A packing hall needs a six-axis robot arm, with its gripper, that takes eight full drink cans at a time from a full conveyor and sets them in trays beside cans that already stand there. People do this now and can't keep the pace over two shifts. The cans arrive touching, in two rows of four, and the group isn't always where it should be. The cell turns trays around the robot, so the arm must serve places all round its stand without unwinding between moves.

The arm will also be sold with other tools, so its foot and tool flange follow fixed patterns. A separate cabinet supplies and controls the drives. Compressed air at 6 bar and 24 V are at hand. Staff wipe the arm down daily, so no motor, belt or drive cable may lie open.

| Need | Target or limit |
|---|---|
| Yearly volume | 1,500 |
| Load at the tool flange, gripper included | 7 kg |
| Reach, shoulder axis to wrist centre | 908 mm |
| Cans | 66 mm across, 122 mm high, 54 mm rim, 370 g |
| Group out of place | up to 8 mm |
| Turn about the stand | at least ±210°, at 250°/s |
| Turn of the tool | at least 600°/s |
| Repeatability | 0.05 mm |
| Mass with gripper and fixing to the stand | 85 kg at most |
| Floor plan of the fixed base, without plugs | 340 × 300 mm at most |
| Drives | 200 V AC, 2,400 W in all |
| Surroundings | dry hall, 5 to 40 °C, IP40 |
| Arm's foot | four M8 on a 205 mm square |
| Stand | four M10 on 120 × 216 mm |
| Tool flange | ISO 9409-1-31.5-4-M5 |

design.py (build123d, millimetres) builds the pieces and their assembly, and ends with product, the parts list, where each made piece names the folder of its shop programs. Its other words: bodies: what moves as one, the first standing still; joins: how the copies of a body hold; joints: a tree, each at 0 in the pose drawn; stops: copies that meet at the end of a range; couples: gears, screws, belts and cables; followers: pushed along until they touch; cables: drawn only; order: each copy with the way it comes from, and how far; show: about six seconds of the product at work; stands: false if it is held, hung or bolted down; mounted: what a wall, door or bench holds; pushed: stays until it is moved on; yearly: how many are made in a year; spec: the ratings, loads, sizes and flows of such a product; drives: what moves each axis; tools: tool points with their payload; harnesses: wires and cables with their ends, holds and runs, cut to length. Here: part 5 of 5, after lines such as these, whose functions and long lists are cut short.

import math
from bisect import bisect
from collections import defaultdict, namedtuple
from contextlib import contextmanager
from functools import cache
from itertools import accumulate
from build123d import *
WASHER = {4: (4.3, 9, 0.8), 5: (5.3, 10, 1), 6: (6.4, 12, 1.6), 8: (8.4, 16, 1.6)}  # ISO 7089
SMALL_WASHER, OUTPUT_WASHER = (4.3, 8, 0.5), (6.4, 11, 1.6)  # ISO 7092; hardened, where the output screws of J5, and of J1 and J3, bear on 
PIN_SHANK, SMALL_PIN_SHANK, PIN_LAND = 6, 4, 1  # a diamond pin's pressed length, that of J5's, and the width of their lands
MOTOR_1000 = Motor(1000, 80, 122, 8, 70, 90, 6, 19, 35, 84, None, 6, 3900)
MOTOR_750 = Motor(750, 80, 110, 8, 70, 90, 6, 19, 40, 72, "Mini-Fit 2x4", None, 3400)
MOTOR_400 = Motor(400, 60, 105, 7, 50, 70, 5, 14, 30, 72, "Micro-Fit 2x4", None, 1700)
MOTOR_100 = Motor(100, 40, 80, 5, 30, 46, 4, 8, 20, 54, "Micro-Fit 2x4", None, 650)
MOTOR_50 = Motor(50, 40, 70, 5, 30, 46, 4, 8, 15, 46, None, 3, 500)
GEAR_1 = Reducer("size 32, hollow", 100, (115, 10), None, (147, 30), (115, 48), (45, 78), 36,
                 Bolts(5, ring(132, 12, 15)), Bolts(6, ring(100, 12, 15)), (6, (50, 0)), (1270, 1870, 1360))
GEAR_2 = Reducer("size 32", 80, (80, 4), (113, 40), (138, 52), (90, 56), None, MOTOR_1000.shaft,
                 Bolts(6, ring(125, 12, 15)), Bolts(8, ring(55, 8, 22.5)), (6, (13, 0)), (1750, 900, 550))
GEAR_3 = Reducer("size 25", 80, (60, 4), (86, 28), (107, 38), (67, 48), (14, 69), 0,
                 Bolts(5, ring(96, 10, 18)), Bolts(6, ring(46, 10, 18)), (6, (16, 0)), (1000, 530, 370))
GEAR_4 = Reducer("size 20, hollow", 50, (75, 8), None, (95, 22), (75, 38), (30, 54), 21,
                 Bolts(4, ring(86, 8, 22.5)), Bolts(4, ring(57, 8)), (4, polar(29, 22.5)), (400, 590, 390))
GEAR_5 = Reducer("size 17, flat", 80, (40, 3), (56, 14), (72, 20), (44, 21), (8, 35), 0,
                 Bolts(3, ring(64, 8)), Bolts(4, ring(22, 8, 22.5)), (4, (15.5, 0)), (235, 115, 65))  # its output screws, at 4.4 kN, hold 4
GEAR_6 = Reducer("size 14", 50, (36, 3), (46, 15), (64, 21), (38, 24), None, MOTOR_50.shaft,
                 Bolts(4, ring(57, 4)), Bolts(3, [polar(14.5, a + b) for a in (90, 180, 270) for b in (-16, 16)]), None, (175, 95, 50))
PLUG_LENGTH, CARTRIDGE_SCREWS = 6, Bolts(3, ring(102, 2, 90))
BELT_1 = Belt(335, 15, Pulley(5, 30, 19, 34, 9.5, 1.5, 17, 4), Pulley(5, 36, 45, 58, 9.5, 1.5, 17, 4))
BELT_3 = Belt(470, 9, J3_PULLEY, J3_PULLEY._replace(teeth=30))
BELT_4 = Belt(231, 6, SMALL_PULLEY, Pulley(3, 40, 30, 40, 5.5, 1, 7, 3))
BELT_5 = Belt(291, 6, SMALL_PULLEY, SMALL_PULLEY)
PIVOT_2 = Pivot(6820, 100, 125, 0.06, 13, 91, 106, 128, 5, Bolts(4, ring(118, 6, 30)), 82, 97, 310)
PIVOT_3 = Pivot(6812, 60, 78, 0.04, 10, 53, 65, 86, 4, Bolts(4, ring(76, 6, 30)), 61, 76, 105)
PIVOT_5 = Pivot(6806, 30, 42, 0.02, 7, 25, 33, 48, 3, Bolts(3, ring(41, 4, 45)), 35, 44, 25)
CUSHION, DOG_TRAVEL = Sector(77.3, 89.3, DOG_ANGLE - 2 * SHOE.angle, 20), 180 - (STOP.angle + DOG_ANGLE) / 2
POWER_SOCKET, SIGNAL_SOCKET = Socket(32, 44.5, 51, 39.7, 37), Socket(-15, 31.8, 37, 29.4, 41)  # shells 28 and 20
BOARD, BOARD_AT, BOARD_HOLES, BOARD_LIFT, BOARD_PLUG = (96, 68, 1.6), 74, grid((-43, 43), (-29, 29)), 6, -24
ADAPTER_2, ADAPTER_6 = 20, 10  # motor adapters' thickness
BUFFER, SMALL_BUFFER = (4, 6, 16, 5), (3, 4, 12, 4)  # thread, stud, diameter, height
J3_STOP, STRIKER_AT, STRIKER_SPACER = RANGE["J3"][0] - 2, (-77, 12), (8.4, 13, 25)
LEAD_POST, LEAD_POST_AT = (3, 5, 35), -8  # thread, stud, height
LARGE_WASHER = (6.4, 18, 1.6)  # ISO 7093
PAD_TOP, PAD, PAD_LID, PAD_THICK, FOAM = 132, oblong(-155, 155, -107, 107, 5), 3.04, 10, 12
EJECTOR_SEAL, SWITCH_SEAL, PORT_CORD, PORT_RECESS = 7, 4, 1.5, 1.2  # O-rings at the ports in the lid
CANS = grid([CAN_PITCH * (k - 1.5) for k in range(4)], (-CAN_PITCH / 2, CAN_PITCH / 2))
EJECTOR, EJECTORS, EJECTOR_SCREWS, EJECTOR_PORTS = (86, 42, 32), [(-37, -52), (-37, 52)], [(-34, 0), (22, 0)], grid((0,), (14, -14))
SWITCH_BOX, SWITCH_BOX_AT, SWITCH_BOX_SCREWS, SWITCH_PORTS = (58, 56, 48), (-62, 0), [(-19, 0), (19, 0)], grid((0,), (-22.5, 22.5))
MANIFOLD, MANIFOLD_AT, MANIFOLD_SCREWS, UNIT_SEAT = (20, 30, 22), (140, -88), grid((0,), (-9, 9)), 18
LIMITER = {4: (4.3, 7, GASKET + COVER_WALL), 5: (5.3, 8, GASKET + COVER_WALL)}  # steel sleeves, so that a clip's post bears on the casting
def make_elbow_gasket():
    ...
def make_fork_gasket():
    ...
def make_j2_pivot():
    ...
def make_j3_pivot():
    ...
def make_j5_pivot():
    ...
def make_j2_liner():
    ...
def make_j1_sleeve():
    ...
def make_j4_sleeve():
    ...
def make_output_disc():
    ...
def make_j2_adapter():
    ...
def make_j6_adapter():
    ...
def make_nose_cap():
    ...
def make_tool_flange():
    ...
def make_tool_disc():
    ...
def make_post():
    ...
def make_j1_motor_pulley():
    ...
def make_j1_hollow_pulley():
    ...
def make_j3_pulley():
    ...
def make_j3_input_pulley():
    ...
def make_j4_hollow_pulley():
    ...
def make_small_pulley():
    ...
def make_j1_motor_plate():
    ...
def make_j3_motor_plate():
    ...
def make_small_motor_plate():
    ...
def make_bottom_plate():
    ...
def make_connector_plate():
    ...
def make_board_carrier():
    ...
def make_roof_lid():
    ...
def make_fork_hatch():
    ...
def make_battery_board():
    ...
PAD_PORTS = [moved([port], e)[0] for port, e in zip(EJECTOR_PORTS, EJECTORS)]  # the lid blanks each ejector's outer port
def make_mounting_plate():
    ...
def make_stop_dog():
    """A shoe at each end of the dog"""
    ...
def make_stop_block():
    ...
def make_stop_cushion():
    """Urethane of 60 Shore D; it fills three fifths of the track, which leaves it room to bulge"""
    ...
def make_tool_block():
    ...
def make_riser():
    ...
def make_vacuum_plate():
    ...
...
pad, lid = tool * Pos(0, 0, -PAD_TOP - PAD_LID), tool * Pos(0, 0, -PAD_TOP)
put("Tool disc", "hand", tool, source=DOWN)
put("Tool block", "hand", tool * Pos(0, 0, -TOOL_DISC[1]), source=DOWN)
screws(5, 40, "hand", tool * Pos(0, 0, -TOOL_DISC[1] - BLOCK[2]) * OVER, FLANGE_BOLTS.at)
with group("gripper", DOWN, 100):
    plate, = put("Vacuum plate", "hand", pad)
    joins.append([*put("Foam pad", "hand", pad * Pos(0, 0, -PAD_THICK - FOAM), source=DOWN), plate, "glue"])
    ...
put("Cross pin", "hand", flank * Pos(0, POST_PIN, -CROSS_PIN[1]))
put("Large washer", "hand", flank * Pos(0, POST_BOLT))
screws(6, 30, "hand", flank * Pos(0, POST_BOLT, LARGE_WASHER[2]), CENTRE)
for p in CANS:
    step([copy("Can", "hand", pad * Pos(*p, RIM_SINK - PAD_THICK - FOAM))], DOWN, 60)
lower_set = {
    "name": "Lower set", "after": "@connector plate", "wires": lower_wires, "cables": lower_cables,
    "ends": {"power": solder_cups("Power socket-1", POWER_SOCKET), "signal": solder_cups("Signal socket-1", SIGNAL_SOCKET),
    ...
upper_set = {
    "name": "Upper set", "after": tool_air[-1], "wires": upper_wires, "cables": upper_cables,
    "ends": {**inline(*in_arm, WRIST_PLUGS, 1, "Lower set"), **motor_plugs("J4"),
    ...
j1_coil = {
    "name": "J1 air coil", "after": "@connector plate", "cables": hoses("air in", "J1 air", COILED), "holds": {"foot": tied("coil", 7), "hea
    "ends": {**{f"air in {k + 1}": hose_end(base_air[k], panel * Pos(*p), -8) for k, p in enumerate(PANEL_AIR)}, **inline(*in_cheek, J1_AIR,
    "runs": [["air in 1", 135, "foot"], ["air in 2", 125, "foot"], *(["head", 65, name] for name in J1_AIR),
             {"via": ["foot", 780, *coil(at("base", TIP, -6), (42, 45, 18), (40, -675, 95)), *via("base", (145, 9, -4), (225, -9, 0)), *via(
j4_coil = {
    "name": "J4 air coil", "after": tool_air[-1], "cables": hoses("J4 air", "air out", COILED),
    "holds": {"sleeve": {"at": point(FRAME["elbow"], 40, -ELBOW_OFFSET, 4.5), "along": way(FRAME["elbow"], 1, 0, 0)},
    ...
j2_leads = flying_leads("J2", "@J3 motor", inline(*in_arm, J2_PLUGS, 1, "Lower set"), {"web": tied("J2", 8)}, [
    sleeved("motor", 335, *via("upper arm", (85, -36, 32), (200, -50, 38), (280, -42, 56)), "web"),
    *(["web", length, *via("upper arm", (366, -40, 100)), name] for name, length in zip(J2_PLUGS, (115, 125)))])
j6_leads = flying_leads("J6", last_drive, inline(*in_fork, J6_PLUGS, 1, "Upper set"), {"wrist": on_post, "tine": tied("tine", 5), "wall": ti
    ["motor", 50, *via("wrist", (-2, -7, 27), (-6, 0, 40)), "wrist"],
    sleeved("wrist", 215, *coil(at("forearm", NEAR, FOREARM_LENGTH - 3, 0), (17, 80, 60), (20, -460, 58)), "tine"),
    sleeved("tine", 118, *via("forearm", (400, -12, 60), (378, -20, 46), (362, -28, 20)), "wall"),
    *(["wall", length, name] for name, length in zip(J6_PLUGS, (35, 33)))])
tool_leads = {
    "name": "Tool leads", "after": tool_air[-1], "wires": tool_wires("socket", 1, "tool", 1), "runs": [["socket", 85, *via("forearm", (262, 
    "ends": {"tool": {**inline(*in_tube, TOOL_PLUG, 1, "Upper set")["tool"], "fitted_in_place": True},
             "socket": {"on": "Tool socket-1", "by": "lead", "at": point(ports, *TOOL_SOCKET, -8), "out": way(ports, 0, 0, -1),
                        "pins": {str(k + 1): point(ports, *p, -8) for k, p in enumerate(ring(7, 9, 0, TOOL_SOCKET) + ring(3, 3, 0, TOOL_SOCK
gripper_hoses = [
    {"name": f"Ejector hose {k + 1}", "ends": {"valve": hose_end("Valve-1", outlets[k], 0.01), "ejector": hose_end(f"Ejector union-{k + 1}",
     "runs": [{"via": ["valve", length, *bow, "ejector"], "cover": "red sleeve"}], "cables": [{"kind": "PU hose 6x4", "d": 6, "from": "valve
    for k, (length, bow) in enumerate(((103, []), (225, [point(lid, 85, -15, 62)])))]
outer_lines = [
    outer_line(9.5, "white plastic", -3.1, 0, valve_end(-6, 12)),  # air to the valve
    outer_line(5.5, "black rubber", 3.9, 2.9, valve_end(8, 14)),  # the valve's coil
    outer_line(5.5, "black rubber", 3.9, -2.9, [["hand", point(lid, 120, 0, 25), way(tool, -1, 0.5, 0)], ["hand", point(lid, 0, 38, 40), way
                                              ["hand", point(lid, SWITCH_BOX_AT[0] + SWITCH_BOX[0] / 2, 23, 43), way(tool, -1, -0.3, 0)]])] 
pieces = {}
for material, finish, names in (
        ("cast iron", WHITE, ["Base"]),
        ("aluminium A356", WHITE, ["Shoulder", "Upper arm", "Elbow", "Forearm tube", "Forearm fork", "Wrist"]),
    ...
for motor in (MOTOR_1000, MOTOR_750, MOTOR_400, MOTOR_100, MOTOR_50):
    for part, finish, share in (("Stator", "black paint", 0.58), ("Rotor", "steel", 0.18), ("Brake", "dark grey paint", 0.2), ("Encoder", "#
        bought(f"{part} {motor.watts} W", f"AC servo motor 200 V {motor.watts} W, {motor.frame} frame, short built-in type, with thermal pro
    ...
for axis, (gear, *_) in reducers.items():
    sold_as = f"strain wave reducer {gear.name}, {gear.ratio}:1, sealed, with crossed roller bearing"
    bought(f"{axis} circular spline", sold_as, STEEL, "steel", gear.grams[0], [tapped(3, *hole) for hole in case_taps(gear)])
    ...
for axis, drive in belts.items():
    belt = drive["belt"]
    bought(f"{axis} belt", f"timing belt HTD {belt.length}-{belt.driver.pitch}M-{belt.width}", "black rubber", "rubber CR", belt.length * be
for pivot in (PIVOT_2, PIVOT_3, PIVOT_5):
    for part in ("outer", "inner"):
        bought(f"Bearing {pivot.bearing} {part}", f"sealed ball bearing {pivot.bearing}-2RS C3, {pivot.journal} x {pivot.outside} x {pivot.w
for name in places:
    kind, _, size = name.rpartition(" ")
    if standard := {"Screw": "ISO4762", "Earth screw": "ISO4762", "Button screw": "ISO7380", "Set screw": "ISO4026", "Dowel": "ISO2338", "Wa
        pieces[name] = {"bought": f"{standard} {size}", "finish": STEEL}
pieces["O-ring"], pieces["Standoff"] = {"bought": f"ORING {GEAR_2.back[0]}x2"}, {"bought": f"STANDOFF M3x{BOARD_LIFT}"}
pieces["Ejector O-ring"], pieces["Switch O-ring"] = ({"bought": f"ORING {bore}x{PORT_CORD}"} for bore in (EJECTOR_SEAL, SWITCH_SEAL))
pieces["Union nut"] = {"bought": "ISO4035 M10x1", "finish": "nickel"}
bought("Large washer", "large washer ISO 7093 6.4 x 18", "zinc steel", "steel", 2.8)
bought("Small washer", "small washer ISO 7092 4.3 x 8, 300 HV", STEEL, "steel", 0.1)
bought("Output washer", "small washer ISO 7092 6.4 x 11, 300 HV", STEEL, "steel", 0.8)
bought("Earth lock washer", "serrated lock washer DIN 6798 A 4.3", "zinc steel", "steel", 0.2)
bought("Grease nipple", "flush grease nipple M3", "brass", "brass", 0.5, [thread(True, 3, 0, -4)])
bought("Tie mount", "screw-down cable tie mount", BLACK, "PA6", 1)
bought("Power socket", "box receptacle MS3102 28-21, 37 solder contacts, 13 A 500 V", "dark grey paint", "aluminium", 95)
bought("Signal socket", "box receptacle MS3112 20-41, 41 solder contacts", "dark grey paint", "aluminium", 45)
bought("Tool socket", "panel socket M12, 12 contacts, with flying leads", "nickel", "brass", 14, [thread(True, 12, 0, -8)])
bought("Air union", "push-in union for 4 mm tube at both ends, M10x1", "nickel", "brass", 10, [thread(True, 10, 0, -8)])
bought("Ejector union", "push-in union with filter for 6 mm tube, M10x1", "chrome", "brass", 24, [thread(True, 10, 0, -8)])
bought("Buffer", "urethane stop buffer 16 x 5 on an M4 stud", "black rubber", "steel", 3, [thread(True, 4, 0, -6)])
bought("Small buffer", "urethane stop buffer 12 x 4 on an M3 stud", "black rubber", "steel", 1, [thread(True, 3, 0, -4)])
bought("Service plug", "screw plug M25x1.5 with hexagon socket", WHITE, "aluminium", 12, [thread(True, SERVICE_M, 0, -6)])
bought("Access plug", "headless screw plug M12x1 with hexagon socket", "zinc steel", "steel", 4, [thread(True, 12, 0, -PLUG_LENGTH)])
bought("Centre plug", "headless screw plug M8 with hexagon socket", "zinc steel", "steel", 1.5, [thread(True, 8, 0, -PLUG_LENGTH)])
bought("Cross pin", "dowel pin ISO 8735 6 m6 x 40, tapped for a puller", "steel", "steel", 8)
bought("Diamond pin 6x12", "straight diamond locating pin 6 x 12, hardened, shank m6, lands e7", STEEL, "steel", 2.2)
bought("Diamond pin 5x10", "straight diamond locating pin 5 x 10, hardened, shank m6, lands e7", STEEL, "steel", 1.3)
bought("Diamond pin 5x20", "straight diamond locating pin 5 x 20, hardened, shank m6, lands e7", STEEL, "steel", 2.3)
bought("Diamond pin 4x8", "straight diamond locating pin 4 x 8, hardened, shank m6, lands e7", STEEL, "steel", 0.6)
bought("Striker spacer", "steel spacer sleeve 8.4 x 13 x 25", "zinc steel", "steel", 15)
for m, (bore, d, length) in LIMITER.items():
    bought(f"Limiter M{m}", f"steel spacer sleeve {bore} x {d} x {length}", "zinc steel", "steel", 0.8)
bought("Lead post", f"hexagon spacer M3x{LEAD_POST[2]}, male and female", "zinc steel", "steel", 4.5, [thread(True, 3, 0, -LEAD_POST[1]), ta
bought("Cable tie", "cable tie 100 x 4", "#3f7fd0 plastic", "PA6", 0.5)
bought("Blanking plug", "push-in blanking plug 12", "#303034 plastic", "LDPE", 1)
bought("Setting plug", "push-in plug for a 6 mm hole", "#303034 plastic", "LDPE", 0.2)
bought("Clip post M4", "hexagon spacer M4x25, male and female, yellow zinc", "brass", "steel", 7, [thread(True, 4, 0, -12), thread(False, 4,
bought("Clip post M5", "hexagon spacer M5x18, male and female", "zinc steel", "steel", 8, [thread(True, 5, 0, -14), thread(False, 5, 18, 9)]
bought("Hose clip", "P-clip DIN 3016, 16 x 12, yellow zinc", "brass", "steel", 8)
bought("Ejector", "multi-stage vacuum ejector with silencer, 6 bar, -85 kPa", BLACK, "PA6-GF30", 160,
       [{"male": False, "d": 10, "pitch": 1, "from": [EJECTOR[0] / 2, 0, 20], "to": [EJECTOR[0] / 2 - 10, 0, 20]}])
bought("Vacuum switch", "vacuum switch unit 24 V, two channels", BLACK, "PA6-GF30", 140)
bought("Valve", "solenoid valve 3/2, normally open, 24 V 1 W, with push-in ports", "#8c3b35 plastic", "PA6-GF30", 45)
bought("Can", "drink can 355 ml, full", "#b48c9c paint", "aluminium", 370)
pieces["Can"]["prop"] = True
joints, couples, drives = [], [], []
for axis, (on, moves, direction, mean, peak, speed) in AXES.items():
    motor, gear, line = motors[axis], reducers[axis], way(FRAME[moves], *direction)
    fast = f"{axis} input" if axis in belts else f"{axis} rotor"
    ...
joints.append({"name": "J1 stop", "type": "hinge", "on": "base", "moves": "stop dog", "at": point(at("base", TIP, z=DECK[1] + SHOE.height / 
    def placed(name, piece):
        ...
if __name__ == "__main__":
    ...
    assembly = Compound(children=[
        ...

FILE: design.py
        *placed("Elbow gasket", make_elbow_gasket()),  # Elbow gasket
        *placed("Fork gasket", make_fork_gasket()),  # Fork gasket
        *placed("Vacuum gasket", make_vacuum_gasket()),  # Vacuum gasket
        *placed("J2 pivot", make_j2_pivot()),  # J2 pivot
        *placed("J3 pivot", make_j3_pivot()),  # J3 pivot
        *placed("J5 pivot", make_j5_pivot()),  # J5 pivot
        *placed("Output disc", make_output_disc()),  # Output disc
        *placed("Stop dog", make_stop_dog()),  # Stop dog
        *placed("Stop block", make_stop_block()),  # Stop block
        *placed("Stop cushion", make_stop_cushion()),  # Stop cushion
        *placed("Tool flange", make_tool_flange()),  # Tool flange
        *placed("J1 sleeve", make_j1_sleeve()),  # J1 sleeve
        *placed("J2 liner", make_j2_liner()),  # J2 liner
        *placed("J4 sleeve", make_j4_sleeve()),  # J4 sleeve
        *placed("Vacuum plate", make_vacuum_plate()),  # Vacuum plate
        *placed("Foam pad", make_foam_pad()),  # Foam pad
        *placed("Mounting plate", make_mounting_plate()),  # Mounting plate
        *placed("J2 adapter", make_j2_adapter()),  # J2 adapter
        *placed("J6 adapter", make_j6_adapter()),  # J6 adapter
        *placed("Tool disc", make_tool_disc()),  # Tool disc
        *placed("Tool block", make_tool_block()),  # Tool block
        *placed("J1 motor pulley", make_j1_motor_pulley()),  # J1 motor pulley
        *placed("J1 hollow pulley", make_j1_hollow_pulley()),  # J1 hollow pulley
        *placed("J3 pulley", make_j3_pulley()),  # J3 pulley
        *placed("J3 input pulley", make_j3_input_pulley()),  # J3 input pulley
        *placed("J4 hollow pulley", make_j4_hollow_pulley()),  # J4 hollow pulley
        *placed("Small pulley", make_small_pulley()),  # Small pulley
        *placed("Nose cap", make_nose_cap()),  # Nose cap
        *placed("Post", make_post()),  # Post
        *placed("Riser", make_riser()),  # Riser
        *placed("Vacuum lid", make_vacuum_lid()),  # Vacuum lid
        *placed("J1 motor plate", make_j1_motor_plate()),  # J1 motor plate
        *placed("J3 motor plate", make_j3_motor_plate()),  # J3 motor plate
        *placed("Small motor plate", make_small_motor_plate()),  # Small motor plate
        *placed("Bottom plate", make_bottom_plate()),  # Bottom plate
        *placed("Connector plate", make_connector_plate()),  # Connector plate
        *placed("Board carrier", make_board_carrier()),  # Board carrier
        *placed("Roof lid", make_roof_lid()),  # Roof lid
        *placed("Fork hatch", make_fork_hatch()),  # Fork hatch
        *placed("Battery board", make_battery_board()),  # Battery board
        *placed("Stator 1000 W", motor_stator(MOTOR_1000)),  # Stator 1000 W
        *placed("Rotor 1000 W", motor_rotor(MOTOR_1000)),  # Rotor 1000 W
        *placed("Brake 1000 W", motor_brake(MOTOR_1000)),  # Brake 1000 W
        *placed("Encoder 1000 W", motor_encoder(MOTOR_1000)),  # Encoder 1000 W
        *placed("Stator 750 W", motor_stator(MOTOR_750)),  # Stator 750 W
        *placed("Rotor 750 W", motor_rotor(MOTOR_750)),  # Rotor 750 W
        *placed("Brake 750 W", motor_brake(MOTOR_750)),  # Brake 750 W
        *placed("Encoder 750 W", motor_encoder(MOTOR_750)),  # Encoder 750 W
        *placed("Stator 400 W", motor_stator(MOTOR_400)),  # Stator 400 W
        *placed("Rotor 400 W", motor_rotor(MOTOR_400)),  # Rotor 400 W
        *placed("Brake 400 W", motor_brake(MOTOR_400)),  # Brake 400 W
        *placed("Encoder 400 W", motor_encoder(MOTOR_400)),  # Encoder 400 W
        *placed("Stator 100 W", motor_stator(MOTOR_100)),  # Stator 100 W
        *placed("Rotor 100 W", motor_rotor(MOTOR_100)),  # Rotor 100 W
        *placed("Brake 100 W", motor_brake(MOTOR_100)),  # Brake 100 W
        *placed("Encoder 100 W", motor_encoder(MOTOR_100)),  # Encoder 100 W
        *placed("Stator 50 W", motor_stator(MOTOR_50)),  # Stator 50 W
        *placed("Rotor 50 W", motor_rotor(MOTOR_50)),  # Rotor 50 W
        *placed("Brake 50 W", motor_brake(MOTOR_50)),  # Brake 50 W
        *placed("Encoder 50 W", motor_encoder(MOTOR_50)),  # Encoder 50 W
        *placed("J1 circular spline", reducer_case(GEAR_1)),  # J1 circular spline
        *placed("J1 oil seal", oil_seal(GEAR_1)),  # J1 oil seal
        *placed("J1 flexspline", reducer_output(GEAR_1)),  # J1 flexspline
        *placed("J1 wave generator", wave_generator(GEAR_1)),  # J1 wave generator
        *placed("J2 circular spline", reducer_case(GEAR_2)),  # J2 circular spline
        *placed("J2 oil seal", oil_seal(GEAR_2)),  # J2 oil seal
        *placed("J2 flexspline", reducer_output(GEAR_2)),  # J2 flexspline
        *placed("J2 wave generator", wave_generator(GEAR_2, MOTOR_1000, ADAPTER_2)),  # J2 wave generator
        *placed("J3 circular spline", reducer_case(GEAR_3)),  # J3 circular spline
        *placed("J3 oil seal", oil_seal(GEAR_3)),  # J3 oil seal
        *placed("J3 flexspline", reducer_output(GEAR_3)),  # J3 flexspline
        *placed("J3 wave generator", wave_generator(GEAR_3)),  # J3 wave generator
        *placed("J4 circular spline", reducer_case(GEAR_4)),  # J4 circular spline
        *placed("J4 oil seal", oil_seal(GEAR_4)),  # J4 oil seal
        *placed("J4 flexspline", reducer_output(GEAR_4)),  # J4 flexspline
        *placed("J4 wave generator", wave_generator(GEAR_4)),  # J4 wave generator
        *placed("J5 circular spline", reducer_case(GEAR_5)),  # J5 circular spline
        *placed("J5 oil seal", oil_seal(GEAR_5)),  # J5 oil seal
        *placed("J5 flexspline", reducer_output(GEAR_5)),  # J5 flexspline
        *placed("J5 wave generator", wave_generator(GEAR_5)),  # J5 wave generator
        *placed("J6 circular spline", reducer_case(GEAR_6)),  # J6 circular spline
        *placed("J6 oil seal", oil_seal(GEAR_6)),  # J6 oil seal
        *placed("J6 flexspline", reducer_output(GEAR_6)),  # J6 flexspline
        *placed("J6 wave generator", wave_generator(GEAR_6, MOTOR_50, ADAPTER_6)),  # J6 wave generator
        *placed("J1 belt", toothed_belt(BELT_1)),  # J1 belt
        *placed("J3 belt", toothed_belt(BELT_3)),  # J3 belt
        *placed("J4 belt", toothed_belt(BELT_4)),  # J4 belt
        *placed("J5 belt", toothed_belt(BELT_5)),  # J5 belt
        *placed("Bearing 6820 outer", bearing_ring(PIVOT_2, outer=True)),  # Bearing 6820 outer
        *placed("Bearing 6820 inner", bearing_ring(PIVOT_2, outer=False)),  # Bearing 6820 inner
        *placed("Bearing 6812 outer", bearing_ring(PIVOT_3, outer=True)),  # Bearing 6812 outer
        *placed("Bearing 6812 inner", bearing_ring(PIVOT_3, outer=False)),  # Bearing 6812 inner
        *placed("Bearing 6806 outer", bearing_ring(PIVOT_5, outer=True)),  # Bearing 6806 outer
        *placed("Bearing 6806 inner", bearing_ring(PIVOT_5, outer=False)),  # Bearing 6806 inner
        *placed("Button screw M4x10", button_screw(4, 10)),  # Button screw M4x10
        *placed("Screw M3x5", cap_screw(3, 5)),  # Screw M3x5
        *placed("Earth screw M4x8", cap_screw(4, 8)),  # Earth screw M4x8
        *placed("Washer M8", plain_ring(*WASHER[8])),  # Washer M8
        *placed("Screw M8x40", cap_screw(8, 40)),  # Screw M8x40
        *placed("Screw M3x4", cap_screw(3, 4)),  # Screw M3x4
        *placed("Set screw M4x6", set_screw(4, 6)),  # Set screw M4x6
        *placed("Screw M3x10", cap_screw(3, 10)),  # Screw M3x10
        *placed("Screw M5x30", cap_screw(5, 30)),  # Screw M5x30
        *placed("Screw M6x14", cap_screw(6, 14)),  # Screw M6x14
        *placed("Washer M5", plain_ring(*WASHER[5])),  # Washer M5
        *placed("Screw M5x16", cap_screw(5, 16)),  # Screw M5x16
        *placed("Screw M3x6", cap_screw(3, 6)),  # Screw M3x6
        *placed("Button screw M4x8", button_screw(4, 8)),  # Button screw M4x8
        *placed("Screw M4x16", cap_screw(4, 16)),  # Screw M4x16
        *placed("Screw M6x16", cap_screw(6, 16)),  # Screw M6x16
        *placed("Screw M6x45", cap_screw(6, 45)),  # Screw M6x45
        *placed("Screw M8x25", cap_screw(8, 25)),  # Screw M8x25
        *placed("Screw M6x20", cap_screw(6, 20)),  # Screw M6x20
        *placed("Screw M5x20", cap_screw(5, 20)),  # Screw M5x20
        *placed("Screw M4x12", cap_screw(4, 12)),  # Screw M4x12
        *placed("Screw M5x12", cap_screw(5, 12)),  # Screw M5x12
        *placed("Dowel 4x8", dowel_pin(4, 8)),  # Dowel 4x8
        *placed("Set screw M3x5", set_screw(3, 5)),  # Set screw M3x5
        *placed("Screw M4x22", cap_screw(4, 22)),  # Screw M4x22
        *placed("Screw M4x10", cap_screw(4, 10)),  # Screw M4x10
        *placed("Washer M4", plain_ring(*WASHER[4])),  # Washer M4
        *placed("Screw M4x18", cap_screw(4, 18)),  # Screw M4x18
        *placed("Dowel 5x10", dowel_pin(5, 10)),  # Dowel 5x10
        *placed("Diamond pin 6x12", diamond_pin(6, 12)),  # Diamond pin 6x12
        *placed("Diamond pin 5x10", diamond_pin(5, 10)),  # Diamond pin 5x10
        *placed("Diamond pin 5x20", diamond_pin(5, 20)),  # Diamond pin 5x20
        *placed("Diamond pin 4x8", diamond_pin(4, 8, SMALL_PIN_SHANK)),  # Diamond pin 4x8
        *placed("Small washer", plain_ring(*SMALL_WASHER)),  # Small washer
        *placed("Output washer", plain_ring(*OUTPUT_WASHER)),  # Output washer
        *placed("Screw M3x12", cap_screw(3, 12)),  # Screw M3x12
        *placed("Screw M4x30", cap_screw(4, 30)),  # Screw M4x30
        *placed("Screw M4x8", cap_screw(4, 8)),  # Screw M4x8
        *placed("Screw M3x16", cap_screw(3, 16)),  # Screw M3x16
        *placed("Screw M5x40", cap_screw(5, 40)),  # Screw M5x40
        *placed("Button screw M4x12", button_screw(4, 12)),  # Button screw M4x12
        *placed("Screw M6x30", cap_screw(6, 30)),  # Screw M6x30
        *placed("Dowel 8x18", dowel_pin(8, 18)),  # Dowel 8x18
        *placed("Screw M3x25", cap_screw(3, 25)),  # Screw M3x25
        *placed("Screw M3x8", cap_screw(3, 8)),  # Screw M3x8
        *placed("Screw M5x10", cap_screw(5, 10)),  # Screw M5x10
        *placed("Button screw M3x8", button_screw(3, 8)),  # Button screw M3x8
        *placed("Dowel 5x16", dowel_pin(5, 16)),  # Dowel 5x16
        *placed("O-ring", o_ring(GEAR_2.back[0], 2)),  # O-ring

        *placed("Standoff", plain_ring(3, 4.2, BOARD_LIFT)),  # Standoff
        *placed("Ejector O-ring", o_ring(EJECTOR_SEAL, PORT_CORD)),  # Ejector O-ring
        *placed("Switch O-ring", o_ring(SWITCH_SEAL, PORT_CORD)),  # Switch O-ring
        *placed("Union nut", thin_nut()),  # Union nut
        *placed("Earth lock washer", plain_ring(4.3, 8, 1)),  # Earth lock washer
        *placed("Grease nipple", grease_nipple()),  # Grease nipple
        *placed("Tie mount", tie_mount()),  # Tie mount
        *placed("Power socket", receptacle(POWER_SOCKET)),  # Power socket
        *placed("Signal socket", receptacle(SIGNAL_SOCKET)),  # Signal socket
        *placed("Tool socket", union(12, 14, 14, 1)),  # Tool socket
        *placed("Air union", union(10, 11, 14, 2.5)),  # Air union
        *placed("Ejector union", union(10, 13, 36, 4)),  # Ejector union
        *placed("Buffer", buffer(*BUFFER)),  # Buffer
        *placed("Small buffer", buffer(*SMALL_BUFFER)),  # Small buffer
        *placed("Service plug", service_plug()),  # Service plug
        *placed("Access plug", set_screw(12, PLUG_LENGTH)),  # Access plug
        *placed("Centre plug", set_screw(8, PLUG_LENGTH)),  # Centre plug
        *placed("Large washer", plain_ring(*LARGE_WASHER)),  # Large washer
        *placed("Cross pin", pull_dowel()),  # Cross pin
        *placed("Striker spacer", plain_ring(*STRIKER_SPACER)),  # Striker spacer
        *placed("Limiter M4", plain_ring(*LIMITER[4])),  # Limiter M4
        *placed("Limiter M5", plain_ring(*LIMITER[5])),  # Limiter M5
        *placed("Lead post", hex_post(*LEAD_POST)),  # Lead post
        *placed("Blanking plug", blanking_plug()),  # Blanking plug
        *placed("Setting plug", setting_plug()),  # Setting plug
        *placed("Clip post M4", hex_post(4, 12, 25)),  # Clip post M4
        *placed("Clip post M5", hex_post(5, 14, 18)),  # Clip post M5
        *placed("Hose clip", hose_clip()),  # Hose clip
        *placed("Cable tie", cable_tie()),  # Cable tie
        *placed("Ejector", pneumatic_box(EJECTOR, EJECTOR_SCREWS, EJECTOR_PORTS, EJECTOR_SEAL, inlet=True)),  # Ejector
        *placed("Vacuum switch", pneumatic_box(SWITCH_BOX, SWITCH_BOX_SCREWS, SWITCH_PORTS, SWITCH_SEAL)),  # Vacuum switch
        *placed("Valve", pneumatic_box(MANIFOLD, MANIFOLD_SCREWS)),  # Valve
        *placed("Can", drink_can()),  # Can
    ])

product = {
    "name": "Six-axis packing robot, 7 kg, 908 mm, with vacuum gripper for cans",
    "yearly": 1500,
    "pieces": pieces, "bodies": bodies, "joins": joins, "joints": joints, "couples": couples, "drives": drives,
    "followers": [{"joint": "J1 stop", "between": [shoe, striker], "pushed": True} for shoe in shoes],
    "stops": [{"joint": "J1 stop", "at": end, "between": [shoe, stop]} for end, shoe in zip((-DOG_TRAVEL, DOG_TRAVEL), shoes)],
    "tools": [{"on": "Tool flange-1", "at": point(tool), "payload_kg": 7}],
    "harnesses": [lower_set, upper_set, j1_coil, j4_coil, j2_leads, j6_leads, tool_leads, *gripper_hoses],
    "cables": outer_lines,  # a hose and two cables of the cell, with slack for the packing moves but not for the whole ranges
    "order": order[0],
    "show": [{"move": {"J2": -44, "J3": 50, "J5": -6}, "seconds": 1.3},
             {"move": {"J1": 65, "J2": -20, "J3": 5, "J4": 15, "J5": 15, "J6": 40}, "seconds": 1.4},
             {"move": {"J1": 80, "J2": 24, "J3": -38, "J4": 0, "J5": 14, "J6": 80}, "seconds": 1.3},
             {"move": {"J1": 40, "J2": -20, "J3": 10, "J5": 10, "J6": 40}, "seconds": 1.2},
             {"move": {"J1": 0, "J2": 0, "J3": 0, "J5": 0, "J6": 0}, "seconds": 1.2}],
    "stands": False, "mounted": ["Mounting plate-1"],
    "spec": {"grams": 77000, "volts": 200, "watts": 2400, "ip": 40,
             # each row's farthest can to its ejector; the 0.85 bar are below the air outside, not above it
             "flows": [{"of": "air", "bar": 0.85, "in": point(pad, *can, 2 - PAD_THICK), "out": point(lid, *port, -1.5), "bore": 3}
                       for can, port in zip(CANS[-2:], PAD_PORTS)],
             "mates": [["Tool flange-1", "PCD 31.5"], ["Base-1", "holes 205"]]},
}
